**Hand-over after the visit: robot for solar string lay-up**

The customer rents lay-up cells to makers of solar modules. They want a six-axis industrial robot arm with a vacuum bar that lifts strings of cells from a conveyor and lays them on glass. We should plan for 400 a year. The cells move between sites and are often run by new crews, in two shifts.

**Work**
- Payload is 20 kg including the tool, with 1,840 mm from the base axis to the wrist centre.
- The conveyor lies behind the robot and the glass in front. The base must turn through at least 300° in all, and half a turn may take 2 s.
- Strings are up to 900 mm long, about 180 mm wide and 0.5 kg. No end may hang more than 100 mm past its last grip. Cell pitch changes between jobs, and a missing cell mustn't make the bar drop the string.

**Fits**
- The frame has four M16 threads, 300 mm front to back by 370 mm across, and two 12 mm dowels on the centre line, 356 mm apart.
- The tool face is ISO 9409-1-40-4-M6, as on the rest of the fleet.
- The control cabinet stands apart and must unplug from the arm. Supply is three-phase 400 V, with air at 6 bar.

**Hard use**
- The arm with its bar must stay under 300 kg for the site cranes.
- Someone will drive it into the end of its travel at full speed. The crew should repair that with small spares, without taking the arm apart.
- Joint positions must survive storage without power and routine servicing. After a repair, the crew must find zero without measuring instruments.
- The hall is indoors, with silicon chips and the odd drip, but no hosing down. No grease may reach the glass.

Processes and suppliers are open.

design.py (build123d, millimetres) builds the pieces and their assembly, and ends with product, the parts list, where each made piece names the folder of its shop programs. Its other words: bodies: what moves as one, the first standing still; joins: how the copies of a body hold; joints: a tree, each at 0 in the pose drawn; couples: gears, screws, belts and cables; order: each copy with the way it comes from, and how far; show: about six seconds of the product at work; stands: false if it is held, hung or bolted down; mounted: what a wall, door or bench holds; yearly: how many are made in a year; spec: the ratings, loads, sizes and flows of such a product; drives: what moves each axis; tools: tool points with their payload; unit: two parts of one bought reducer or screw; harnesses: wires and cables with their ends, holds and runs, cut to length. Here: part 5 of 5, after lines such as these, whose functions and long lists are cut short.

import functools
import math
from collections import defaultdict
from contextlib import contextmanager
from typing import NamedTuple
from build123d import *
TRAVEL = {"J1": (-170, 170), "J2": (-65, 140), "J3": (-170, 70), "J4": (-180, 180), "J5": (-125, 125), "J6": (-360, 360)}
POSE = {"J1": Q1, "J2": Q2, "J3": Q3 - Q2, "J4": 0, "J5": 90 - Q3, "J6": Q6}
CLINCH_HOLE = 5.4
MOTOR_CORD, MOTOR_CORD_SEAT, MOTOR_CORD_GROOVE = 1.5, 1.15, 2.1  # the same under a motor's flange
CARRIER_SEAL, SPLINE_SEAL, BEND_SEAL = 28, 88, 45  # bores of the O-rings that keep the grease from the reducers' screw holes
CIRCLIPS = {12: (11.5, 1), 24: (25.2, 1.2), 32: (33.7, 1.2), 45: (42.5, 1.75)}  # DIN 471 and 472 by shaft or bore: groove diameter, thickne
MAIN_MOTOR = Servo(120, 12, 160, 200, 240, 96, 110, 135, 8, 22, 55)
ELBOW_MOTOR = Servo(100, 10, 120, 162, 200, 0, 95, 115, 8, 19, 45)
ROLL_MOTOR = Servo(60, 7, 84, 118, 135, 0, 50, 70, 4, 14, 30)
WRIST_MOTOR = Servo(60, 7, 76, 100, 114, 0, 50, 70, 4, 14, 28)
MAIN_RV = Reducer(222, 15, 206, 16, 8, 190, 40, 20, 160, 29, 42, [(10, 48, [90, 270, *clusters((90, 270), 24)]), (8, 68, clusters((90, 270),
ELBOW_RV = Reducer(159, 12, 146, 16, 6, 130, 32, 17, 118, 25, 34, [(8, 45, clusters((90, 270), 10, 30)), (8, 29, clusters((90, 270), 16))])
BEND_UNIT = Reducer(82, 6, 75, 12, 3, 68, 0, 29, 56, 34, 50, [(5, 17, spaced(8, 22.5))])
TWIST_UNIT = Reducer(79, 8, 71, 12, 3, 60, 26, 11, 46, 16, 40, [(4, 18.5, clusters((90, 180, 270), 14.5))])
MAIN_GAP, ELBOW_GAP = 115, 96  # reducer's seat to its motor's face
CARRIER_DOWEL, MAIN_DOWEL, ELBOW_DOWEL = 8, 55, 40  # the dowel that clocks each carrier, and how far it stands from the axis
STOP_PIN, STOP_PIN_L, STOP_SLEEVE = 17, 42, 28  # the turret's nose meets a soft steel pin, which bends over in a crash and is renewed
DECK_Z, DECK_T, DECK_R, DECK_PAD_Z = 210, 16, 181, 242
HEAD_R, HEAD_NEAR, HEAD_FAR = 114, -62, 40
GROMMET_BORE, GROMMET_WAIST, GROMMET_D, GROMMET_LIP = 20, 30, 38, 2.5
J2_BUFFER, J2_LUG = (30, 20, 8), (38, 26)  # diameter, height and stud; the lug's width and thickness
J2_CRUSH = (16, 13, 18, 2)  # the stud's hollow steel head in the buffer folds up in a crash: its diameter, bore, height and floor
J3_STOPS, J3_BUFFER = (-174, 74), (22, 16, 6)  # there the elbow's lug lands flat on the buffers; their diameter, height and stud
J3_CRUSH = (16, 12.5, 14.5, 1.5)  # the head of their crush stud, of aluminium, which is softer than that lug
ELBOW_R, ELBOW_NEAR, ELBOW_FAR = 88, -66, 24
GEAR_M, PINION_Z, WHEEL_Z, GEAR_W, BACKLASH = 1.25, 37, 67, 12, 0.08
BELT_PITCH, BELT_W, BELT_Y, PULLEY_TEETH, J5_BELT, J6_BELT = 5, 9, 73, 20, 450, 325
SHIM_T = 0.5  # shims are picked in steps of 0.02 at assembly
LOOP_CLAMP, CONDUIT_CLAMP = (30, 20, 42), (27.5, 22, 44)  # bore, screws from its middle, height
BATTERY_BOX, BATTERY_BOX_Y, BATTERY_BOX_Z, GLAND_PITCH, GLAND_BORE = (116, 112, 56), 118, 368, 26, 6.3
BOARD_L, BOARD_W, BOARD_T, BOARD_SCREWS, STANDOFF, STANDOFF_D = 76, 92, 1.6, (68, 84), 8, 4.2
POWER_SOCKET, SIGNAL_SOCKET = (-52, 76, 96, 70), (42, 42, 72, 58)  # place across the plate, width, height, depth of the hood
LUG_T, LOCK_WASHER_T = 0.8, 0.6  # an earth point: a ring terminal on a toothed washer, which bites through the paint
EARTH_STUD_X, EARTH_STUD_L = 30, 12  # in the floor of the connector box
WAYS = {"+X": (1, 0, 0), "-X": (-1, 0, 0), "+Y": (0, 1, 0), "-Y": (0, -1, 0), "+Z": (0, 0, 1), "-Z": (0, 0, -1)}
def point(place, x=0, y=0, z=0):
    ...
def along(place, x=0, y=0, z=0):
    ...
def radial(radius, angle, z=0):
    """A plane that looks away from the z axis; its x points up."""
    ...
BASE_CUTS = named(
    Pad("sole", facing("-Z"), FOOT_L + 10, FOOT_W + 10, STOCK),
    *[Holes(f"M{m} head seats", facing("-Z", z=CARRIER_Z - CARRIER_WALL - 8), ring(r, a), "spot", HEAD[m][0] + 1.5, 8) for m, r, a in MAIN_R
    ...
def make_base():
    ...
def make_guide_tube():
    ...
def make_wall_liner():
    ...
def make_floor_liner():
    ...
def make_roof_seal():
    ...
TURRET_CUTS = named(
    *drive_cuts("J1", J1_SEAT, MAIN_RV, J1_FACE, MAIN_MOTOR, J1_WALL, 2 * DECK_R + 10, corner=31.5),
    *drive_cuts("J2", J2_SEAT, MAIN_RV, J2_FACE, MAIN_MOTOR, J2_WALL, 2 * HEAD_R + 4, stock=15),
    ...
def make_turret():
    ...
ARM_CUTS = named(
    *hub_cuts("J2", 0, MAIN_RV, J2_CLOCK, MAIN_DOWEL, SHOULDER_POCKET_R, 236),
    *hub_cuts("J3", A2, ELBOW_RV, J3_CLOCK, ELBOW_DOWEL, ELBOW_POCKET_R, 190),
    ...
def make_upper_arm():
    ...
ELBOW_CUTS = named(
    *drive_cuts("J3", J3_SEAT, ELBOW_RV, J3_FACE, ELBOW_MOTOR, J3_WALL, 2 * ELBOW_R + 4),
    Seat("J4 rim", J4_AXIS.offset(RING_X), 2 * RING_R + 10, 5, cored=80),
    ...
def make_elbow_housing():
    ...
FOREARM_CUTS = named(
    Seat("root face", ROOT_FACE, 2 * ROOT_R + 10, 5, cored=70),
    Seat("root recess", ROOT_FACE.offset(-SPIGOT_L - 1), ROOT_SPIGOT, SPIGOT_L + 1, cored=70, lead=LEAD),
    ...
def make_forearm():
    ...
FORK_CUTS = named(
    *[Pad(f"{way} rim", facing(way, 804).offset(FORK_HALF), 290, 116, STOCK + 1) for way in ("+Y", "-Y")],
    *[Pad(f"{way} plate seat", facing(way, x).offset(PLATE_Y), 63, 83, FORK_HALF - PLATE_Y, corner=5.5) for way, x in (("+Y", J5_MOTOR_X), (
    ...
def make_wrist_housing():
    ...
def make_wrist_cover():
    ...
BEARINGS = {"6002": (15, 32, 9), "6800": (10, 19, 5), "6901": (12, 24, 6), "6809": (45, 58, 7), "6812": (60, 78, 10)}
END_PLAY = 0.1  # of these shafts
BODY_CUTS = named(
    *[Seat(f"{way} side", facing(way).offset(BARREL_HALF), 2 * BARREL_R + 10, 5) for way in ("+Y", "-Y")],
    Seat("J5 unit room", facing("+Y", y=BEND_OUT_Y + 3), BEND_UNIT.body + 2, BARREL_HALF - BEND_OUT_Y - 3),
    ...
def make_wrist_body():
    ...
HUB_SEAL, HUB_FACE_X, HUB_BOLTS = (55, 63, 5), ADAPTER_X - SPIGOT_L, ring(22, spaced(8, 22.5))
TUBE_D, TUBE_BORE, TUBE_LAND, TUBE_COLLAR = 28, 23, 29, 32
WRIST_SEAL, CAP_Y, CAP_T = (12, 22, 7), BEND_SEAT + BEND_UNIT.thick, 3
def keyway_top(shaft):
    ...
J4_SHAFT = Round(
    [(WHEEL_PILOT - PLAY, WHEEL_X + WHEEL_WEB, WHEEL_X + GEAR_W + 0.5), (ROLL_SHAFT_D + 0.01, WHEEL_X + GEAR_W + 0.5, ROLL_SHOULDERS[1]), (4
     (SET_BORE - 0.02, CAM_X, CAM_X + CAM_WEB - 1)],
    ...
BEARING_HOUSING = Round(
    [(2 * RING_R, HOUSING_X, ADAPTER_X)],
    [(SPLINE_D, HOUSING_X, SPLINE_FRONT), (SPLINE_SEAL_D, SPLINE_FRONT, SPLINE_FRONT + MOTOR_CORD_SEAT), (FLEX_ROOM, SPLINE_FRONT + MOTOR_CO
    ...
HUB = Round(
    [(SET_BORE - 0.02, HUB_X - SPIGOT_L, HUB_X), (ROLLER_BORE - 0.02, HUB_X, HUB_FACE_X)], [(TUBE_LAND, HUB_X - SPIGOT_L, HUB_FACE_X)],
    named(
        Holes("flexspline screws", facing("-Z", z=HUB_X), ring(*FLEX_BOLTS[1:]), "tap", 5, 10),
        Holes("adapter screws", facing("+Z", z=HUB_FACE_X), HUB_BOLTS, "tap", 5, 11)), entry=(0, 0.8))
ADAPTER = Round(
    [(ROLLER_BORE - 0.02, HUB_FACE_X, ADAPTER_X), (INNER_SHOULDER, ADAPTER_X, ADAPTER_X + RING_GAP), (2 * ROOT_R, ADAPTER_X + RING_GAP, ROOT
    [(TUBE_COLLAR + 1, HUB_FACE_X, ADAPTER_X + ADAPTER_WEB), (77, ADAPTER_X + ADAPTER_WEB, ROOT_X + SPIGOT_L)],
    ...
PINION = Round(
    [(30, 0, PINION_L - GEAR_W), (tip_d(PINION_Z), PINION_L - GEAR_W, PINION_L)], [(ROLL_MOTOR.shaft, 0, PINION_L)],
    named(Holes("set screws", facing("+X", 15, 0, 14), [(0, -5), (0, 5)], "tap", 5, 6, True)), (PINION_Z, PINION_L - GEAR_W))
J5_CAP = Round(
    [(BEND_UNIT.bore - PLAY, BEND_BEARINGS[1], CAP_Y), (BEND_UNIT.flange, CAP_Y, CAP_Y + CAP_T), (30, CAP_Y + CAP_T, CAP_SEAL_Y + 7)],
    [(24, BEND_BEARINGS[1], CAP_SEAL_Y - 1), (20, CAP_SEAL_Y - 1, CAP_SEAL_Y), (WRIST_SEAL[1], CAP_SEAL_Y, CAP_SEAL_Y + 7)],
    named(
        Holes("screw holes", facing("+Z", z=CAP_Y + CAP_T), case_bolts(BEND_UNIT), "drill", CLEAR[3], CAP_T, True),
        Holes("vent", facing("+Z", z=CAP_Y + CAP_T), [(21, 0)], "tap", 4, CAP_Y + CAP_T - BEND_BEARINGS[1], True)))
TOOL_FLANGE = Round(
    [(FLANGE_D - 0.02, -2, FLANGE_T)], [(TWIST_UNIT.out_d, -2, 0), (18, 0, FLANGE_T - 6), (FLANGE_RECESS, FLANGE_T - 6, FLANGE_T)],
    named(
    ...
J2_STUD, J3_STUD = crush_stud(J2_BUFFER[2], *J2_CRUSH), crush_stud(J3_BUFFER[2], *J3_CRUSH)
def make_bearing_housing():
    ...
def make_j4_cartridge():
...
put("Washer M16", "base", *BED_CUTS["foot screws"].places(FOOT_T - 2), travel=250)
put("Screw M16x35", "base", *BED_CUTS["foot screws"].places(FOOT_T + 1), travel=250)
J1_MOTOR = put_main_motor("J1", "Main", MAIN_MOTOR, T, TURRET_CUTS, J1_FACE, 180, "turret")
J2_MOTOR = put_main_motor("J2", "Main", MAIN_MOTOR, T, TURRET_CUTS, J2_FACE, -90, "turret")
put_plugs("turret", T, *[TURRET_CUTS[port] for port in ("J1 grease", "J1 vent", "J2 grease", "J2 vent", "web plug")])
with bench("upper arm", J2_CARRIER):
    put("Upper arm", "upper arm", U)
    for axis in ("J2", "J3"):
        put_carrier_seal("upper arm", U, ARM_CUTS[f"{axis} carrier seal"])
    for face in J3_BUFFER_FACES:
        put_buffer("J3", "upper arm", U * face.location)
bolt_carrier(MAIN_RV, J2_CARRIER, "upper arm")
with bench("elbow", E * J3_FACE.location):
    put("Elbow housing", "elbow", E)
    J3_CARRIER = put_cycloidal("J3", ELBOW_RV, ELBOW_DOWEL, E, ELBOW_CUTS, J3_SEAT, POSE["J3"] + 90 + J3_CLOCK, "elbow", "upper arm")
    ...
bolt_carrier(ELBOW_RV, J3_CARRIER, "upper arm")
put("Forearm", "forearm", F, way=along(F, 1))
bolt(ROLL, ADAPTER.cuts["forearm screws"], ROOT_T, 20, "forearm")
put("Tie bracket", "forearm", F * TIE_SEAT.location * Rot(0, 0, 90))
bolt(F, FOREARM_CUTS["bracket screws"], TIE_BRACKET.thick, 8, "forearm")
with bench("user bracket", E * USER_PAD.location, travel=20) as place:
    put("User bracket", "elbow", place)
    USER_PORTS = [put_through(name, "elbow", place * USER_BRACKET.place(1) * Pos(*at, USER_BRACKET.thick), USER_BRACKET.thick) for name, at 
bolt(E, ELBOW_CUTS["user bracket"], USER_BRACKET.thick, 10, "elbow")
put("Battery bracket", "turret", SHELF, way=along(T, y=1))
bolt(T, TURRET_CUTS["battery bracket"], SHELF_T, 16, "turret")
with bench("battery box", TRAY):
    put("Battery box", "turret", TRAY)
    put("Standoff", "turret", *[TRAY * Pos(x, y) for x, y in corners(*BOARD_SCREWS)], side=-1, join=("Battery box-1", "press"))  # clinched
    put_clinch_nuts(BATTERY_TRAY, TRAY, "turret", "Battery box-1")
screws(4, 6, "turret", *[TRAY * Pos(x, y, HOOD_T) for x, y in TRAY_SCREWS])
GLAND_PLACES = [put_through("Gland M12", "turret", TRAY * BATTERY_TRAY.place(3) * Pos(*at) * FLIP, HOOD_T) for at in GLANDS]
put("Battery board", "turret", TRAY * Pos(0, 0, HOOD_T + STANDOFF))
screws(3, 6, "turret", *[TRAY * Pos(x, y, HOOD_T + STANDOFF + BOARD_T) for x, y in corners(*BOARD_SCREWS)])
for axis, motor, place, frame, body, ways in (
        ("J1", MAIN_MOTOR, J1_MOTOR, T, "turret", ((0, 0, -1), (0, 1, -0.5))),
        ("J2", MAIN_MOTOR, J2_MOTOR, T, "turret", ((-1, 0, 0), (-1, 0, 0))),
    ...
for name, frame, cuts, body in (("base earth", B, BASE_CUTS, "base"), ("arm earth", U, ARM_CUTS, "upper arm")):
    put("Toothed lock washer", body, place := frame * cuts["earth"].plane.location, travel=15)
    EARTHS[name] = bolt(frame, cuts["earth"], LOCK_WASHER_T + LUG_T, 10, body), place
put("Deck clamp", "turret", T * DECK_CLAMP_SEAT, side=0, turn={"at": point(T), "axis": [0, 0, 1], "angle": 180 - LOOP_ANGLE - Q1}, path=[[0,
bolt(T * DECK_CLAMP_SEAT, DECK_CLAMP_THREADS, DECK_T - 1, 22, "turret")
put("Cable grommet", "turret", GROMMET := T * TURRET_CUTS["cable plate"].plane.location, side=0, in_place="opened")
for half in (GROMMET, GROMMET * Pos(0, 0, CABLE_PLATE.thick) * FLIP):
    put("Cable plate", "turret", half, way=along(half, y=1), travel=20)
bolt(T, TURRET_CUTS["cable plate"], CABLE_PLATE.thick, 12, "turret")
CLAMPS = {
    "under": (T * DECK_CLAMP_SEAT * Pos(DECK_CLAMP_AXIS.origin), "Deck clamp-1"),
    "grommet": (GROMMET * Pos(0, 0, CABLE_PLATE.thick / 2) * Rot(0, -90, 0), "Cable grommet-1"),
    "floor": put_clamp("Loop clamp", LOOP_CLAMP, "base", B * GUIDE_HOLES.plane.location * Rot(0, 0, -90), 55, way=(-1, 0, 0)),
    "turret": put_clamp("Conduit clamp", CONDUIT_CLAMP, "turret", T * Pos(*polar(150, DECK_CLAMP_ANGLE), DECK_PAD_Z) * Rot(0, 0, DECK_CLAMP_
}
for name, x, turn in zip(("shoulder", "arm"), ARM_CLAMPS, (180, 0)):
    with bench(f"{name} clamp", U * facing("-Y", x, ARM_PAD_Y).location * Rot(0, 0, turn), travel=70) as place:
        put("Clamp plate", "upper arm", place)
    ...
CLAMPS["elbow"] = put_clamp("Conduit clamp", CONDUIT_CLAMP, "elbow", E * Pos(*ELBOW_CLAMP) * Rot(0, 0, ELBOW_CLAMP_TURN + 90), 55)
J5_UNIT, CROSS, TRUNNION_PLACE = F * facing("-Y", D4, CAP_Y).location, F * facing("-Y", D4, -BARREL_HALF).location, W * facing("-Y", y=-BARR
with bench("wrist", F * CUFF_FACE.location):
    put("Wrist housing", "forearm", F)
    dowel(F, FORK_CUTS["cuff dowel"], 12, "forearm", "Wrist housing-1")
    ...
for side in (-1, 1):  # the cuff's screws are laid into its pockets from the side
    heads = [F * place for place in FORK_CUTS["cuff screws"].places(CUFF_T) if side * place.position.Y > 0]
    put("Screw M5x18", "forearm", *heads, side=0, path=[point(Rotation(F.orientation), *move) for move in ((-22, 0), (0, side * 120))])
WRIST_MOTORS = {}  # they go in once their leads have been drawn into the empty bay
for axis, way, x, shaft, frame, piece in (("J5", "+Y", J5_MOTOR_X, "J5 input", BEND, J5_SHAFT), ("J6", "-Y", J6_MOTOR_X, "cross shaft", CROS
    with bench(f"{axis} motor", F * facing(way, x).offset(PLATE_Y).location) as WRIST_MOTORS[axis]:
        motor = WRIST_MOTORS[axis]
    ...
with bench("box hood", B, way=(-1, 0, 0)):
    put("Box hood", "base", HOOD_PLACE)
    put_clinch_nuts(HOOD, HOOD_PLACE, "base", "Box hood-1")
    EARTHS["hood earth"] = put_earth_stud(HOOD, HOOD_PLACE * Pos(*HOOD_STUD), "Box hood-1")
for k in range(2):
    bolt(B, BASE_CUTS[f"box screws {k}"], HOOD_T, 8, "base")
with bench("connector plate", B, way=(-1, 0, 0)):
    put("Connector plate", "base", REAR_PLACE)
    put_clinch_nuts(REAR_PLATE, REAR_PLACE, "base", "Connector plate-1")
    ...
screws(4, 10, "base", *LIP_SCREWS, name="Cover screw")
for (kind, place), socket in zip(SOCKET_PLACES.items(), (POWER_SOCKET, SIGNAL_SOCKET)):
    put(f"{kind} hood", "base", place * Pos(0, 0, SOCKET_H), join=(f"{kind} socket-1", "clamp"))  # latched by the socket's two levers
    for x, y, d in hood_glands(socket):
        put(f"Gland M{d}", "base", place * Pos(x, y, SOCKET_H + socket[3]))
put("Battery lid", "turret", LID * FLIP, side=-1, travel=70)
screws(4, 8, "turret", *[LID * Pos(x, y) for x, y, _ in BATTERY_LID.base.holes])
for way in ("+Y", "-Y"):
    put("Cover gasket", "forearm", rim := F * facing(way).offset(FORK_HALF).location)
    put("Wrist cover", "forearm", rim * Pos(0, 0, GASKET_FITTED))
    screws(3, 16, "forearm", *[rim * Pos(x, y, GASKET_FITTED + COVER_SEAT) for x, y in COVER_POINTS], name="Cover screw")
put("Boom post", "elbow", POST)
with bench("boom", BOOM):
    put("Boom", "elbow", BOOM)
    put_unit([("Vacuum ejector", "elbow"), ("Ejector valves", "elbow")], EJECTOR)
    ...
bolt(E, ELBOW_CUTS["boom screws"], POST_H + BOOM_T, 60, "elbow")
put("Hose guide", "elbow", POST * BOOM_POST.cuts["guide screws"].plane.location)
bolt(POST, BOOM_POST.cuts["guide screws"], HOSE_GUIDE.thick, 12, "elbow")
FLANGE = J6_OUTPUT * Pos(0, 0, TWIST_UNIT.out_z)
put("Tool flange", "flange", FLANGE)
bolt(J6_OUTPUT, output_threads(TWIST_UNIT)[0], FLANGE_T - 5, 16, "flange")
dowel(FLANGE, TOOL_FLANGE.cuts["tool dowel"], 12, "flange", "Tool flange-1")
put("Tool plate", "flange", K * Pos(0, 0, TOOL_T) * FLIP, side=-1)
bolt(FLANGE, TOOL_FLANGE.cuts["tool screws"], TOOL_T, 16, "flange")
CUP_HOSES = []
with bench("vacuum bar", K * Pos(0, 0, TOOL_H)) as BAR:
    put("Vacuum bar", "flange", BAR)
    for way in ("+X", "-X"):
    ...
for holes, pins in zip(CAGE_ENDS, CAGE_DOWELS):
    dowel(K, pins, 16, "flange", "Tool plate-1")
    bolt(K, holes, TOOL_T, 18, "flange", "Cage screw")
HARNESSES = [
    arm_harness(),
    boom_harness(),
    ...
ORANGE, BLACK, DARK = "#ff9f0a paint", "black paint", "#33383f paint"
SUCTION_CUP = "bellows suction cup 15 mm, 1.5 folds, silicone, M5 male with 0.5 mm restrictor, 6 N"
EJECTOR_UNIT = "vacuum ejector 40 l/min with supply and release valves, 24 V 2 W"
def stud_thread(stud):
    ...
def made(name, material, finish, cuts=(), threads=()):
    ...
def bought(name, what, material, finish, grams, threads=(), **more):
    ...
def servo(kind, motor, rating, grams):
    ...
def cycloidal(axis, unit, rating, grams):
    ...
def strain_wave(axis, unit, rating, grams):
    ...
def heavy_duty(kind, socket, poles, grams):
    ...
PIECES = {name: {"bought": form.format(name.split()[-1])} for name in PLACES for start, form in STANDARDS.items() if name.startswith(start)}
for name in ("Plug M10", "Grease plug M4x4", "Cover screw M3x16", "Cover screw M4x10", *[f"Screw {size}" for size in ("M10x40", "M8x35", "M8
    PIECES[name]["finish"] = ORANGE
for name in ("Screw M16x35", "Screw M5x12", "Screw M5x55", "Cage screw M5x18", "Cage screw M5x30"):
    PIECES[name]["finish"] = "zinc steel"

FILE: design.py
for entry in (
        made("Bed plate", "mild steel S235", "white paint", BED_CUTS.values()),
        made("Base", "cast iron", ORANGE, BASE_CUTS.values()),
        made("Turret", "ductile iron", ORANGE, TURRET_CUTS.values()),
        made("Upper arm", "ductile iron", ORANGE, ARM_CUTS.values()),
        made("Elbow housing", "aluminium A356", ORANGE, ELBOW_CUTS.values()),
        made("Forearm", "aluminium A356", ORANGE, FOREARM_CUTS.values()),
        made("Wrist housing", "aluminium A356", ORANGE, FORK_CUTS.values()),
        made("Wrist cover", "aluminium A356", ORANGE),
        made("Wrist body", "aluminium A356", ORANGE, BODY_CUTS.values()),
        made("Bearing housing", "steel C45", ORANGE, BEARING_HOUSING.cuts.values()),
        made("J4 cartridge", "aluminium 6061-T6", "aluminium"),
        made("J4 shaft", "steel C45", "bright steel", J4_SHAFT.cuts.values()),
        made("J4 hub", "steel C45", "bright steel", HUB.cuts.values()),
        made("Forearm adapter", "steel C45", ORANGE, ADAPTER.cuts.values()),
        made("Cable tube", "alloy steel 42CrMo4", "bright steel"),
        made("J4 wheel", "case-hardening steel 16MnCr5", "grey steel"),
        made("J4 pinion", "case-hardening steel 16MnCr5", "grey steel", PINION.cuts.values()),
        made("Trunnion", "steel C45", "blackened steel"),
        made("J5 pilot", "steel C45", "bright steel"),
        *[made(name, "alloy steel 42CrMo4", "bright steel") for name in ("Cross shaft", "J5 shaft", "J6 shaft")],
        made("J5 cap", "aluminium 6061-T6", "aluminium", J5_CAP.cuts.values()),
        made("Tool flange", "steel C45", "blackened steel", TOOL_FLANGE.cuts.values()),
        made("Stop pin", "structural steel S355", "blackened steel"),
        made("J2 crush stud", "structural steel S355", "blackened steel", threads=[stud_thread(J2_STUD)]),
        made("J3 crush stud", "aluminium 6061-T4", "black anodised", threads=[stud_thread(J3_STUD)]),
        made("Box hood", "steel DC01", ORANGE),
        made("Connector plate", "steel DC01", ORANGE),
        made("Clamp plate", "mild steel S235", DARK),
        made("Cable plate", "steel DC01", DARK),
        made("Battery box", "steel DC01", DARK),
        made("Battery bracket", "mild steel S235", DARK, BATTERY_BRACKET.tapped()),
        made("Battery lid", "steel DC01", DARK),
        made("User bracket", "mild steel S235", DARK),
        made("Motor plate", "mild steel S235", "zinc steel", MOTOR_PLATE.tapped()),
        made("Cup strip", "aluminium 5052-H32", "aluminium", CUP_STRIP.tapped()),
        made("Hose guide", "aluminium 5052-H32", "aluminium"),
        made("Switch tab", "mild steel S235", "zinc steel"),
        made("Tie bracket", "steel DC01", "zinc steel"),
        made("Cover gasket", "rubber NBR", "black rubber"),
        *[made(name, "foam", "black foam") for name in ("Roof seal", "Box gasket")],  # closed-cell EPDM
        *[made(name, "PET", "white plastic") for name in ("Wall liner", "Floor liner")],
        made("Guide tube", "PP", "grey plastic"),
        made("Battery board", "FR4", "green"),
        made("Tool plate", "aluminium 6061-T6", "aluminium", TOOL_PLATE.cuts.values()),
        made("Bar plate", "aluminium 6061-T6", "aluminium", BAR_PLATE.cuts.values()),
        made("Tool cheek", "aluminium 6061-T6", "aluminium"),
        made("Boom post", "aluminium 6061-T6", "aluminium", BOOM_POST.cuts.values()),
        made("Boom", "aluminium 6061-T6", "aluminium", BOOM_CUTS.values()),
        made("Vacuum bar", "aluminium 6063-T6", "aluminium", BAR_CUTS.values()),
        servo("Main", MAIN_MOTOR, "400 V 3 kW, 9.55 N m, 3000 rpm, shaft oil seal", (6300, 2900, 1500, 400)),
        servo("J3", ELBOW_MOTOR, "400 V 1.5 kW, 4.77 N m, 3000 rpm, shaft oil seal", (2900, 1400, 900, 300)),
        servo("J4", ROLL_MOTOR, "400 V 400 W, 1.27 N m, 6000 rpm at most, shaft oil seal", (900, 350, 350, 100)),
        servo("Wrist", WRIST_MOTOR, "400 V 400 W short frame, 1.27 N m, 6000 rpm at most", (780, 310, 330, 80)),
        cycloidal("J1", MAIN_RV, "size 100, 121 to 1, 1000 N m", (5200, 7400, 420)),
        cycloidal("J2", MAIN_RV, "size 100, 141 to 1, 1000 N m", (5200, 7400, 420)),
        cycloidal("J3", ELBOW_RV, "size 42, 121 to 1, 412 N m", (2100, 3950, 250)),
        *[bought(f"J4 {part}", "flat strain wave component set, size 32, 50 to 1, 53 N m, 151 at peak", "alloy steel", "bright steel", grams)
          for part, grams in (("reducer case", 290), ("reducer output", 70), ("wave generator", 170))],
        strain_wave("J5", BEND_UNIT, "high-torque unit 20, 80 to 1, 44 N m", (420, 280, 130)),
        strain_wave("J6", TWIST_UNIT, "high-torque unit 17, 50 to 1, 21 N m", (500, 170, 80)),
        bought("Mitre gear", "mitre gear, module 1.25, 20 teeth, bore 8 with keyway, hardened", "hardened steel", "blackened steel", 28, [thread(4, (11, 0, MITRE_SCREW_Z), (keyway_top(8), 0, MITRE_SCREW_Z), False)]),
        *[bought(f"Pulley bore {d}", f"timing pulley HTD 5M, 20 teeth, 9 mm belt, bore {d} with keyway", "aluminium", "aluminium", 30,
                 [thread(4, *[point(radial(r, angle, PULLEY_SCREW_Z).location) for r in (PULLEY_HUB_D / 2, d / 2)], False) for angle in PULLEY_SCREWS]) for d in (12, 14)],
        *[bought(f"Key {w}x{length}", f"parallel key DIN6885 A {w} x {w} x {length}, steel C45", "steel C45", "bright steel", round(w * w * length / 137, 1)) for w, length in ((2, 10), (4, 8), (4, 14))],
        bought("Shim ring", f"shim ring DIN 988 8 x 14 x {SHIM_T}", "steel", "bright steel", 0.4),
        *[bought(f"{axis} belt", f"timing belt round-tooth 5 mm, 9 wide, endless, {length} long, {length // BELT_PITCH} teeth", "rubber", "black rubber", round(length / 28), flexible=True) for axis, length in (("J5", J5_BELT), ("J6", J6_BELT))],
        *[{f"Bearing {name} {which} ring": {"bought": f"BEARING {name}"}} for name in ("6002", "6800", "6901") for which in ("inner", "outer")],
        *[bought(f"Bearing 6812 {which} ring", "thin-section ball bearing 60 x 78 x 10, sealed", "bearing steel", "bright steel", grams) for which, grams in (("inner", 40), ("outer", 65))],
        *[bought(f"Bearing 6809 {which} ring", "thin-section ball bearing 45 x 58 x 7", "bearing steel", "bright steel", grams) for which, grams in (("inner", 14), ("outer", 26))],
        *[bought(f"Bearing 5515 {which} ring", "crossed roller bearing 55 x 120 x 15, sealed on both sides, one-piece rings with mounting holes, grease groove, 29.5 kN static", "bearing steel", "bright steel", grams, threads)
          for which, grams, threads in (("inner", 390, ROLLER_THREADS.threads()), ("outer", 600, ()))],
        *[bought(name, f"{kind} {d} x {CIRCLIPS[d][1]}, groove {CIRCLIPS[d][0]} x {CIRCLIPS[d][1] + END_PLAY:g}", "spring steel", "blackened steel", grams, flexible=True)
          for name, kind, d, grams in (("Circlip", "bore circlip DIN 472", 24, 1.5), ("J6 circlip", "bore circlip DIN 472", 32, 2.2), ("Shaft circlip", "shaft circlip DIN 471", 12, 0.5),
                                       ("J4 circlip", "shaft circlip DIN 471", 45, 7))],
        bought("Wrist lip seal", "rotary shaft seal 12 x 22 x 7, FKM", "rubber FKM", "black rubber", 4.1),
        bought("Stop sleeve", f"polyurethane buffer tube {STOP_PIN} x {STOP_SLEEVE} x {STOP_PIN_L}, 90 Shore A", "TPU", "black rubber", 20),
        bought("Hammer nut", "hammer nut for profile 20, slot 6, M5, steel", "mild steel", "zinc steel", 1, [thread(5, HAMMER_NECK, -HAMMER_T, False)]),
        bought("Lip seal", "radial shaft seal 28 x 40 x 7", "rubber NBR", "black rubber", 8),
        bought("Hub lip seal", "radial shaft seal 55 x 63 x 5", "rubber NBR", "black rubber", 7),
        *[bought(f"{axis} buffer", f"polyurethane buffer tube {core} x {d} x {height}, 95 Shore A", "TPU", "black rubber", grams)
          for axis, core, (d, height, _), grams in (("J2", J2_CRUSH[0], J2_BUFFER, 12), ("J3", J3_CRUSH[0], J3_BUFFER, 3.5))],
        bought("Cable grommet", f"slit rubber grommet, bore {GROMMET_BORE}, for a {GROMMET_WAIST} mm hole in 3 mm sheet", "rubber", "black rubber", 6),
        bought("Tube bush", f"ribbed cable bush for a {TUBE_BORE} mm bore", "PA6", "black plastic", 2),
        bought("Loop clamp", f"two-part conduit clamp, bore {LOOP_CLAMP[0]}", "PA6", "black plastic", 31),
        bought("Deck clamp", f"conduit holder with latched lid and M5 inserts, bore {LOOP_CLAMP[0]}", "PA6", "black plastic", 29, DECK_CLAMP_THREADS.threads()),
        bought("Conduit clamp", f"two-part conduit clamp, bore {CONDUIT_CLAMP[0]}", "PA6", "black plastic", 33),
        bought("Power plug", "angled circular plug, 6 poles, 500 V 23 A", "aluminium", "nickel", 110, [thread(PLUG_THREADS[0], -10, 0, False, 1.5)]),
        bought("Encoder plug", "angled circular plug, 7 poles, screened", "aluminium", "nickel", 70, [thread(PLUG_THREADS[1], -10, 0, False, 1.5)]),
        heavy_duty("Power", POWER_SOCKET, "48 poles, 500 V 16 A", (330, 190, 620)),
        heavy_duty("Signal", SIGNAL_SOCKET, "42 poles, 250 V 10 A", (150, 70, 260)),
        bought("Gland M12", "cable gland M12 x 1.5", "PA6", "black plastic", 4, [thread(12, 0, -8, pitch=1.5)]),
        *[bought(f"Gland M{d}", f"brass cable gland M{d} x 1.5", "brass", "nickel", 2 * d, [thread(d, 0, -8, pitch=1.5)]) for d in (20, 25)],
        bought("User socket", "M12 panel feed-through socket, 5 poles", "brass", "nickel", 24, [thread(12, 0, -13, pitch=1.5)]),
        bought("Air bulkhead", "push-in bulkhead union, 6 mm tube, 10 bar", "brass", "nickel", 22, [thread(12, 0, -13, pitch=1.5)]),
        {"Standoff": {"bought": f"STANDOFF M3x{HOOD_T + STANDOFF}"}},
        {"Earth stud": {"bought": f"STUD M5x{EARTH_STUD_L}"}},
        bought("Toothed lock washer", "toothed lock washer DIN 6798 A 5.3", "spring steel", "zinc steel", 0.3),  # drawn pressed flat and without its teeth
        bought("Vacuum ejector", EJECTOR_UNIT, "aluminium", "white plastic", 190, EJECTOR_THREADS.threads()),
        bought("Ejector valves", EJECTOR_UNIT, "PBT", "#2b2f3a plastic", 90),
        bought("Vacuum switch", "digital vacuum switch 24 V, 4 mm push-in port", "PBT", "white plastic", 25, SWITCH_THREADS.threads()),
        bought("Push-in fitting", "push-in pneumatic fitting M5 with long thread, 6 mm tube, straight, 10 bar", "brass", "nickel", 12, [thread(5, 0, -FEED_THREAD)]),
        bought("Push-in elbow", "push-in elbow M5, 4 mm tube, swivelling, 10 bar", "PBT", "blue plastic", 5, [thread(5, 0, -4)]),
        bought("Cup stem", "sprung level compensator M10, 10 mm stroke, M5 port, 4 mm tube", "brass", "nickel", 26, [thread(10, 0, -11), thread(5, -STEM_DOWN, 6 - STEM_DOWN, False)]),
        bought("Suction fitting", SUCTION_CUP, "brass", "nickel", 2.2, [thread(5, 0, SUCTION_LT)]),
        bought("Suction cup", SUCTION_CUP, "silicone rubber", "translucent white", 0.61, flexible=True)):
    PIECES |= entry


def placed(name, piece):
    return [place * piece for place in PLACES[name]]


def hinge(name, on, moves, place, axis):
    travel = {"range": [round(end - POSE[name], 1) for end in TRAVEL[name]]} if name in TRAVEL else {}
    return {"name": name, "type": "hinge", "on": on, "moves": moves, "at": point(place), "axis": along(place, *WAYS[axis]), **travel}

def level(j1=0, j2=0, j3=0, j4=0, j6=0, seconds=1):
    return {"move": {"J1": j1, "J2": j2, "J3": j3, "J4": j4, "J5": -j2 - j3, "J6": j6}, "seconds": seconds}


if __name__ == "__main__":
    assembly = Compound(children=[
        *placed("Base", make_base()),  # Base
        *placed("Dowel 8x20", make_ring(0, 8, 20, 0.6)),  # Dowel 8x20
        *placed("O-ring 28", make_o_ring(28)),  # O-ring 28
        *placed("Loop clamp", make_clamp(*LOOP_CLAMP)),  # Loop clamp
        *placed("Deck clamp", make_deck_clamp()),  # Deck clamp
        *placed("Guide tube", make_guide_tube()),  # Guide tube
        *placed("Wall liner", make_wall_liner()),  # Wall liner
        *placed("Floor liner", make_floor_liner()),  # Floor liner
        *placed("Roof seal", make_roof_seal()),  # Roof seal
        *placed("Box gasket", make_box_gasket()),  # Box gasket
        *placed("Stop pin", make_stop_pin()),  # Stop pin
        *placed("Stop sleeve", make_buffer(STOP_PIN, STOP_SLEEVE, STOP_PIN_L)),  # Stop sleeve
        *placed("Turret", make_turret()),  # Turret
        *placed("J1 reducer case", make_reducer_case(MAIN_RV)),  # J1 reducer case
        *placed("J1 reducer carrier", make_reducer_output(MAIN_RV, MAIN_DOWEL)),  # J1 reducer carrier
        *placed("O-ring 187", make_o_ring(187)),  # O-ring 187
        *placed("J2 reducer case", make_reducer_case(MAIN_RV)),  # J2 reducer case
        *placed("J2 reducer carrier", make_reducer_output(MAIN_RV, MAIN_DOWEL)),  # J2 reducer carrier
        *placed("J2 crush stud", make_j2_crush_stud()),  # J2 crush stud
        *placed("J2 buffer", make_buffer(J2_CRUSH[0], *J2_BUFFER[:2])),  # J2 buffer
        *placed("J3 crush stud", make_j3_crush_stud()),  # J3 crush stud
        *placed("J3 buffer", make_buffer(J3_CRUSH[0], *J3_BUFFER[:2])),  # J3 buffer
        *placed("Bed plate", make_bed_plate()),  # Bed plate
        *placed("Dowel 12x30", make_ring(0, 12, 30, 1.2)),  # Dowel 12x30
        *placed("Washer M16", make_ring(17, 30, 3)),  # Washer M16
        *placed("Main motor", make_motor(MAIN_MOTOR)),  # Main motor
        *placed("Main motor brake", make_motor_brake(MAIN_MOTOR)),  # Main motor brake
        *placed("Main motor encoder", make_motor_encoder(MAIN_MOTOR)),  # Main motor encoder
        *placed("Main motor rotor", make_motor_rotor(MAIN_MOTOR)),  # Main motor rotor
        *placed("Motor seal 110", make_o_ring(110, MOTOR_CORD)),  # Motor seal 110
        *placed("J1 input gear", make_input_gear(MAIN_RV, MAIN_MOTOR, MAIN_GAP)),  # J1 input gear
        *placed("J2 input gear", make_input_gear(MAIN_RV, MAIN_MOTOR, MAIN_GAP)),  # J2 input gear
        *placed("Plug M10", make_set_screw(10, 10)),  # Plug M10
        *placed("Set screw M6x8", make_set_screw(6, 8)),  # Set screw M6x8
        *placed("Upper arm", make_upper_arm()),  # Upper arm
        *placed("Elbow housing", make_elbow_housing()),  # Elbow housing
        *placed("J3 reducer case", make_reducer_case(ELBOW_RV)),  # J3 reducer case
        *placed("J3 reducer carrier", make_reducer_output(ELBOW_RV, ELBOW_DOWEL)),  # J3 reducer carrier
        *placed("O-ring 127", make_o_ring(127)),  # O-ring 127
        *placed("Lip seal", make_ring(TUBE_D, 40, 7)),  # Lip seal
        *placed("J4 reducer case", make_circular_spline()),  # J4 reducer case
        *placed("J4 reducer output", make_flexspline()),  # J4 reducer output
        *placed("J4 wave generator", make_j4_wave_generator()),  # J4 wave generator
        *placed("O-ring 87", make_o_ring(87)),  # O-ring 87
        *placed("J4 wheel", make_j4_wheel()),  # J4 wheel
        *placed("Bearing housing", make_bearing_housing()),  # Bearing housing
        *placed("J4 hub", make_j4_hub()),  # J4 hub
        *placed("Hub lip seal", make_ring(*HUB_SEAL)),  # Hub lip seal
        *placed("Face seal 88", make_o_ring(SPLINE_SEAL, MOTOR_CORD)),  # Face seal 88
        *placed("Grease plug M4x4", make_set_screw(4, 4)),  # Grease plug M4x4
        *placed("Bearing 5515 inner ring", make_roller_ring(outer=False)),  # Bearing 5515 inner ring
        *placed("Bearing 5515 outer ring", make_roller_ring(outer=True)),  # Bearing 5515 outer ring
        *placed("J4 cartridge", make_j4_cartridge()),  # J4 cartridge
        *placed("J4 shaft", make_j4_shaft()),  # J4 shaft
        *placed("J4 circlip", make_circlip(45)),  # J4 circlip
        *placed("Bearing 6809 inner ring", make_bearing_ring(BEARINGS["6809"], outer=False)),  # Bearing 6809 inner ring
        *placed("Bearing 6809 outer ring", make_bearing_ring(BEARINGS["6809"], outer=True)),  # Bearing 6809 outer ring
        *placed("Forearm adapter", make_forearm_adapter()),  # Forearm adapter
        *placed("Cable tube", make_cable_tube()),  # Cable tube
        *placed("Dowel 5x12", make_ring(0, 5, 12, 0.6)),  # Dowel 5x12
        *placed("Tube bush", make_bush(21, TUBE_BORE + 0.04, 8, TUBE_D, 1.5)),  # Tube bush
        *placed("J4 motor", make_motor(ROLL_MOTOR)),  # J4 motor
        *placed("J4 motor brake", make_motor_brake(ROLL_MOTOR)),  # J4 motor brake
        *placed("J4 motor encoder", make_motor_encoder(ROLL_MOTOR)),  # J4 motor encoder
        *placed("J4 motor rotor", make_motor_rotor(ROLL_MOTOR)),  # J4 motor rotor
        *placed("Motor seal 50", make_o_ring(50, MOTOR_CORD)),  # Motor seal 50
        *placed("J4 pinion", make_j4_pinion()),  # J4 pinion
        *placed("Set screw M5x6", make_set_screw(5, 6)),  # Set screw M5x6
        *placed("J3 motor", make_motor(ELBOW_MOTOR)),  # J3 motor
        *placed("J3 motor brake", make_motor_brake(ELBOW_MOTOR)),  # J3 motor brake
        *placed("J3 motor encoder", make_motor_encoder(ELBOW_MOTOR)),  # J3 motor encoder
        *placed("J3 motor rotor", make_motor_rotor(ELBOW_MOTOR)),  # J3 motor rotor
        *placed("Motor seal 95", make_o_ring(95, MOTOR_CORD)),  # Motor seal 95
        *placed("J3 input gear", make_input_gear(ELBOW_RV, ELBOW_MOTOR, ELBOW_GAP)),  # J3 input gear
        *placed("Forearm", make_forearm()),  # Forearm
        *placed("Tie bracket", make_tie_bracket()),  # Tie bracket
        *placed("Wrist housing", make_wrist_housing()),  # Wrist housing
        *placed("Wrist body", make_wrist_body()),  # Wrist body
        *placed("J5 reducer case", make_reducer_case(BEND_UNIT)),  # J5 reducer case
        *placed("J5 reducer output", make_reducer_output(BEND_UNIT)),  # J5 reducer output
        *placed("J5 wave generator", make_wave_generator(BEND_UNIT)),  # J5 wave generator
        *placed("Face seal 45", make_o_ring(45, MOTOR_CORD)),  # Face seal 45
        *placed("Face seal 50", make_o_ring(50, MOTOR_CORD)),  # Face seal 50
        *placed("J5 shaft", make_j5_shaft()),  # J5 shaft
        *placed("J5 pilot", make_j5_pilot()),  # J5 pilot
        *placed("J5 cap", make_j5_cap()),  # J5 cap
        *placed("Wrist lip seal", make_ring(*WRIST_SEAL)),  # Wrist lip seal
        *placed("Bearing 6800 inner ring", make_bearing_ring(BEARINGS["6800"], outer=False)),  # Bearing 6800 inner ring
        *placed("Bearing 6800 outer ring", make_bearing_ring(BEARINGS["6800"], outer=True)),  # Bearing 6800 outer ring
        *placed("Shaft circlip", make_circlip(12)),  # Shaft circlip
        *placed("Key 2x10", make_key(2, 10)),  # Key 2x10
        *placed("Key 4x8", make_key(4, 8)),  # Key 4x8
        *placed("Key 4x14", make_key(4, 14)),  # Key 4x14
        *placed("J6 reducer case", make_reducer_case(TWIST_UNIT)),  # J6 reducer case
        *placed("J6 reducer output", make_reducer_output(TWIST_UNIT)),  # J6 reducer output
        *placed("J6 wave generator", make_wave_generator(TWIST_UNIT)),  # J6 wave generator
        *placed("J6 shaft", make_j6_shaft()),  # J6 shaft
        *placed("J6 circlip", make_circlip(32)),  # J6 circlip
        *placed("Shim ring", make_ring(8, 14, SHIM_T, 0.05)),  # Shim ring
        *placed("O-ring 57", make_o_ring(57)),  # O-ring 57
        *placed("O-ring 41", make_o_ring(41)),  # O-ring 41
        *placed("Bearing 6002 inner ring", make_bearing_ring(BEARINGS["6002"], outer=False)),  # Bearing 6002 inner ring
        *placed("Bearing 6002 outer ring", make_bearing_ring(BEARINGS["6002"], outer=True)),  # Bearing 6002 outer ring
        *placed("Mitre gear", make_mitre_gear()),  # Mitre gear
        *placed("Set screw M4x6", make_set_screw(4, 6)),  # Set screw M4x6
        *placed("Trunnion", make_trunnion()),  # Trunnion
        *placed("Bearing 6812 inner ring", make_bearing_ring(BEARINGS["6812"], outer=False)),  # Bearing 6812 inner ring
        *placed("Bearing 6812 outer ring", make_bearing_ring(BEARINGS["6812"], outer=True)),  # Bearing 6812 outer ring
        *placed("Cross shaft", make_cross_shaft()),  # Cross shaft
        *placed("Bearing 6901 inner ring", make_bearing_ring(BEARINGS["6901"], outer=False)),  # Bearing 6901 inner ring
        *placed("Bearing 6901 outer ring", make_bearing_ring(BEARINGS["6901"], outer=True)),  # Bearing 6901 outer ring
        *placed("Circlip", make_circlip(24)),  # Circlip
        *placed("Wrist motor", make_motor(WRIST_MOTOR)),  # Wrist motor
        *placed("Wrist motor brake", make_motor_brake(WRIST_MOTOR)),  # Wrist motor brake
        *placed("Wrist motor encoder", make_motor_encoder(WRIST_MOTOR)),  # Wrist motor encoder
        *placed("Wrist motor rotor", make_motor_rotor(WRIST_MOTOR)),  # Wrist motor rotor
        *placed("Motor plate", make_motor_plate()),  # Motor plate
        *placed("Pulley bore 14", make_pulley(14)),  # Pulley bore 14
        *placed("Pulley bore 12", make_pulley(12)),  # Pulley bore 12
        *placed("J5 belt", make_belt(J5_BELT)),  # J5 belt
        *placed("J6 belt", make_belt(J6_BELT)),  # J6 belt
        *placed("Conduit clamp", make_clamp(*CONDUIT_CLAMP)),  # Conduit clamp
        *placed("Toothed lock washer", make_ring(5.3, 10, LOCK_WASHER_T, 0.1)),  # Toothed lock washer
        *placed("Clamp plate", make_clamp_plate()),  # Clamp plate
        *placed("Nut M5", make_nut(5, 8, 4.7)),  # Nut M5
        *placed("User bracket", make_user_bracket()),  # User bracket
        *placed("User socket", make_bulkhead(0)),  # User socket
        *placed("Thin nut M12", make_nut(12, 18, 6)),  # Thin nut M12
        *placed("Air bulkhead", make_bulkhead(6)),  # Air bulkhead
        *placed("Cable plate", make_cable_plate()),  # Cable plate
        *placed("Cable grommet", make_grommet()),  # Cable grommet
        *placed("Battery bracket", make_battery_bracket()),  # Battery bracket
        *placed("Battery box", make_battery_box()),  # Battery box
        *placed("Standoff", make_standoff()),  # Standoff
        *placed("Clinch nut M4", make_bush(4, CLINCH_HOLE, 0.9, 7.9, 2)),  # Clinch nut M4
        *placed("Gland M12", make_gland(12, GLAND_BORE)),  # Gland M12
        *placed("Battery board", make_battery_board()),  # Battery board
        *placed("Power plug", make_angled_plug(PLUG_THREADS[0])),  # Power plug
        *placed("Encoder plug", make_angled_plug(PLUG_THREADS[1])),  # Encoder plug
        *placed("Box hood", make_box_hood()),  # Box hood
        *placed("Connector plate", make_connector_plate()),  # Connector plate
        *placed("Earth stud", make_ring(0, 5, EARTH_STUD_L)),  # Earth stud
        *placed("Power socket", make_heavy_socket(POWER_SOCKET)),  # Power socket
        *placed("Power insert", make_heavy_insert(POWER_SOCKET)),  # Power insert
        *placed("Signal socket", make_heavy_socket(SIGNAL_SOCKET)),  # Signal socket
        *placed("Signal insert", make_heavy_insert(SIGNAL_SOCKET)),  # Signal insert
        *placed("Power hood", make_heavy_hood(POWER_SOCKET)),  # Power hood
        *placed("Gland M25", make_gland(25, 17)),  # Gland M25
        *placed("Signal hood", make_heavy_hood(SIGNAL_SOCKET)),  # Signal hood
        *placed("Gland M20", make_gland(20, 12)),  # Gland M20
        *placed("Battery lid", make_battery_lid()),  # Battery lid
        *placed("Cover gasket", make_cover_gasket()),  # Cover gasket
        *placed("Wrist cover", make_wrist_cover()),  # Wrist cover
        *placed("Boom post", make_boom_post()),  # Boom post
        *placed("Boom", make_boom()),  # Boom
        *placed("Vacuum ejector", make_vacuum_ejector()),  # Vacuum ejector
        *placed("Ejector valves", make_ejector_valves()),  # Ejector valves
        *placed("Switch tab", make_switch_tab()),  # Switch tab
        *placed("Vacuum switch", make_vacuum_switch()),  # Vacuum switch
        *placed("Hose guide", make_hose_guide()),  # Hose guide
        *placed("Tool flange", make_tool_flange()),  # Tool flange
        *placed("Dowel 6x12", make_ring(0, 6, 12, 0.6)),  # Dowel 6x12
        *placed("Tool plate", make_tool_plate()),  # Tool plate
        *placed("Vacuum bar", make_vacuum_bar()),  # Vacuum bar
        *placed("Bar plug M10", make_set_screw(10, 10)),  # Bar plug M10
        *placed("Hammer nut", make_hammer_nut()),  # Hammer nut
        *placed("Push-in fitting", make_push_in_fitting()),  # Push-in fitting
        *placed("Push-in elbow", make_push_in_elbow()),  # Push-in elbow
        *placed("Cup strip", make_cup_strip()),  # Cup strip
        *placed("Cup stem", make_cup_stem()),  # Cup stem
        *placed("Thin nut M10", make_nut(10, 16, 5)),  # Thin nut M10
        *placed("Suction fitting", make_suction_fitting()),  # Suction fitting
        *placed("Suction cup", make_suction_cup()),  # Suction cup
        *placed("Bar plate", make_bar_plate()),  # Bar plate
        *placed("Tool cheek", make_tool_cheek()),  # Tool cheek
        *placed("Dowel 4x16", make_ring(0, 4, 16, 0.4)),  # Dowel 4x16
        *placed("Cover screw M3x16", make_screw(3, 16)),  # Cover screw M3x16
        *placed("Cover screw M4x10", make_screw(4, 10)),  # Cover screw M4x10
        *placed("Strip screw M5x8", make_screw(5, 8)),  # Strip screw M5x8
        *placed("Cage screw M5x18", make_screw(5, 18)),  # Cage screw M5x18
        *placed("Cage screw M5x30", make_screw(5, 30)),  # Cage screw M5x30
        *placed("Screw M3x6", make_screw(3, 6)),  # Screw M3x6
        *placed("Screw M3x8", make_screw(3, 8)),  # Screw M3x8
        *placed("Screw M3x12", make_screw(3, 12)),  # Screw M3x12
        *placed("Screw M3x16", make_screw(3, 16)),  # Screw M3x16
        *placed("Screw M4x6", make_screw(4, 6)),  # Screw M4x6
        *placed("Screw M4x8", make_screw(4, 8)),  # Screw M4x8
        *placed("Screw M4x10", make_screw(4, 10)),  # Screw M4x10
        *placed("Screw M4x12", make_screw(4, 12)),  # Screw M4x12
        *placed("Screw M4x14", make_screw(4, 14)),  # Screw M4x14
        *placed("Screw M4x16", make_screw(4, 16)),  # Screw M4x16
        *placed("Screw M4x18", make_screw(4, 18)),  # Screw M4x18
        *placed("Screw M4x25", make_screw(4, 25)),  # Screw M4x25
        *placed("Screw M4x40", make_screw(4, 40)),  # Screw M4x40
        *placed("Screw M5x8", make_screw(5, 8)),  # Screw M5x8
        *placed("Screw M5x10", make_screw(5, 10)),  # Screw M5x10
        *placed("Screw M5x12", make_screw(5, 12)),  # Screw M5x12
        *placed("Screw M5x16", make_screw(5, 16)),  # Screw M5x16
        *placed("Screw M5x18", make_screw(5, 18)),  # Screw M5x18
        *placed("Screw M5x20", make_screw(5, 20)),  # Screw M5x20
        *placed("Screw M5x22", make_screw(5, 22)),  # Screw M5x22
        *placed("Screw M5x55", make_screw(5, 55)),  # Screw M5x55
        *placed("Screw M6x16", make_screw(6, 16)),  # Screw M6x16
        *placed("Screw M6x20", make_screw(6, 20)),  # Screw M6x20
        *placed("Screw M6x22", make_screw(6, 22)),  # Screw M6x22
        *placed("Screw M6x30", make_screw(6, 30)),  # Screw M6x30
        *placed("Screw M6x60", make_screw(6, 60)),  # Screw M6x60
        *placed("Screw M8x25", make_screw(8, 25)),  # Screw M8x25
        *placed("Screw M8x30", make_screw(8, 30)),  # Screw M8x30
        *placed("Screw M8x35", make_screw(8, 35)),  # Screw M8x35
        *placed("Screw M10x40", make_screw(10, 40)),  # Screw M10x40
        *placed("Screw M16x35", make_screw(16, 35)),  # Screw M16x35
    ])

product = {
    "name": "Six-axis industrial robot arm with a vacuum bar for solar strings",
    "yearly": 400,
    "pieces": PIECES,
    "bodies": dict(BODIES),
    # Screws and set screws are fitted with thread locker, plugs with thread sealant; neither is listed as a join
    "joins": JOINS,

    # The ranges are the controller's, which brakes inside them. The stops lie beyond: J1 1 degree each way, J2 25 back and 18 forward, J3 4 each way.
    # They hold a drive's peak torque, and their polyurethane cushions a slow touch. A crash is taken by metal that yields: the stop pin bends over,
    # the crush studs in the buffers fold up. These are then renewed with their polyurethane, and the lugs, reducers and bearings are inspected.
    # With the long bar, J6 may turn freely only while J5 is within 85 degrees of straight; a range can't depend on another
    "joints": [
        hinge("J1", "base", "turret", T * Pos(0, 0, DECK_Z), "+Z"),
        hinge("J2", "turret", "upper arm", U * Pos(0, HEAD_NEAR), "+Y"),
        hinge("J3", "upper arm", "elbow", E * Pos(0, ELBOW_NEAR), "+Y"),
        hinge("J4", "elbow", "forearm", J4_UNIT, "+Z"),
        hinge("J5", "forearm", "wrist", W, "+Y"),
        hinge("J6", "wrist", "flange", FLANGE, "+Z"),
        hinge("J1 rotor", "turret", "J1 rotor", J1_MOTOR, "-Z"),
        hinge("J2 rotor", "turret", "J2 rotor", J2_MOTOR, "-Z"),
        hinge("J3 rotor", "elbow", "J3 rotor", J3_MOTOR, "-Z"),
        hinge("J4 input", "elbow", "J4 input", J4_UNIT, "+Z"),
        hinge("J4 rotor", "elbow", "J4 rotor", J4_MOTOR, "+Z"),
        hinge("J5 input", "forearm", "J5 input", J5_UNIT, "-Z"),
        hinge("J5 rotor", "forearm", "J5 rotor", WRIST_MOTORS["J5"], "+Z"),
        hinge("J6 input", "wrist", "J6 input", J6_UNIT, "+Z"),
        hinge("cross shaft", "wrist", "cross shaft", CROSS, "+Z"),
        hinge("J6 rotor", "forearm", "J6 rotor", WRIST_MOTORS["J6"], "+Z"),
    ],
    "couples": [
        *[{"follows": f"{axis} rotor", "drive": axis, "ratio": ratio, "between": [f"{axis} input gear-1", f"{axis} reducer carrier-1"], "unit": True} for axis, ratio in (("J1", -121), ("J2", 141), ("J3", -121))],
        *[{"follows": f"{axis} input", "drive": axis, "ratio": ratio, "between": [f"{axis} wave generator-1", f"{axis} reducer output-1"], "unit": True} for axis, ratio in (("J4", -50), ("J5", -80), ("J6", -50))],
        {"follows": "J4 rotor", "drive": "J4 input", "ratio": -WHEEL_Z / PINION_Z, "between": ["J4 pinion-1", "J4 wheel-1"]},
        {"follows": "J5 rotor", "drive": "J5 input", "between": ["Pulley bore 14-1", "Pulley bore 12-1"], "belt": "J5 belt-1"},
        {"follows": "cross shaft", "drive": "J6 input", "ratio": -1, "between": ["Mitre gear-2", "Mitre gear-1"]},
        # This motor also turns with J5, one to one, and the controller cancels that; a couple has one driver
        {"follows": "J6 rotor", "drive": "cross shaft", "between": ["Pulley bore 14-2", "Pulley bore 12-2"], "belt": "J6 belt-1"},
    ],
    "drives": [
        {"joint": "J1", "by": ["Main motor-1", "Main motor rotor-1"], "rated": 900, "peak": 1200, "speed": 148, "brake": True},  # a fixed limit in the drive, which could give 2500
        {"joint": "J2", "by": ["Main motor-2", "Main motor rotor-2"], "rated": 1000, "peak": 2500, "speed": 125, "brake": True},
        {"joint": "J3", "by": ["J3 motor-1", "J3 motor rotor-1"], "rated": 410, "peak": 1020, "speed": 148, "brake": True},
        {"joint": "J4", "by": ["J4 motor-1", "J4 motor rotor-1"], "rated": 51, "peak": 127, "speed": 340, "brake": True},
        {"joint": "J5", "by": ["Wrist motor-1", "Wrist motor rotor-1"], "rated": 44, "peak": 96, "speed": 340, "brake": True},
        {"joint": "J6", "by": ["Wrist motor-2", "Wrist motor rotor-2"], "rated": 21, "peak": 44, "speed": 500, "brake": True, "with": "J5"},
    ],
    "tools": [{"on": "Tool flange-1", "at": point(K), "payload_kg": 20}],
    "harnesses": HARNESSES,
    "order": ORDER[0],
    "show": [level(j2=-14, j3=-4, seconds=0.6), level(-172, -14, -4, j6=-90, seconds=1.6), level(-172, 6, -10, j6=-90, seconds=0.6),
             level(-120, -22, -6, j4=35, j6=-45, seconds=0.9), level(j2=-10, j3=-6, seconds=1.4), level(seconds=0.9)],
    "stands": False,
    "mounted": ["Bed plate-1"],
    # 245 kg for the arm is an estimate; the bar and the boom add 5 kg, the bed plate 24.
    "spec": {"grams": 274000, "mates": [["Tool flange-1", "PCD 40"]], "volts": 400,
             "flows": [{"of": "air", "bar": 0.8, "in": point(FEED, z=8), "out": point(elbow, 10, 0, ELBOW_RISE), "bore": 2} for elbow, _ in (CUP_HOSES[0], CUP_HOSES[-1])]},
}
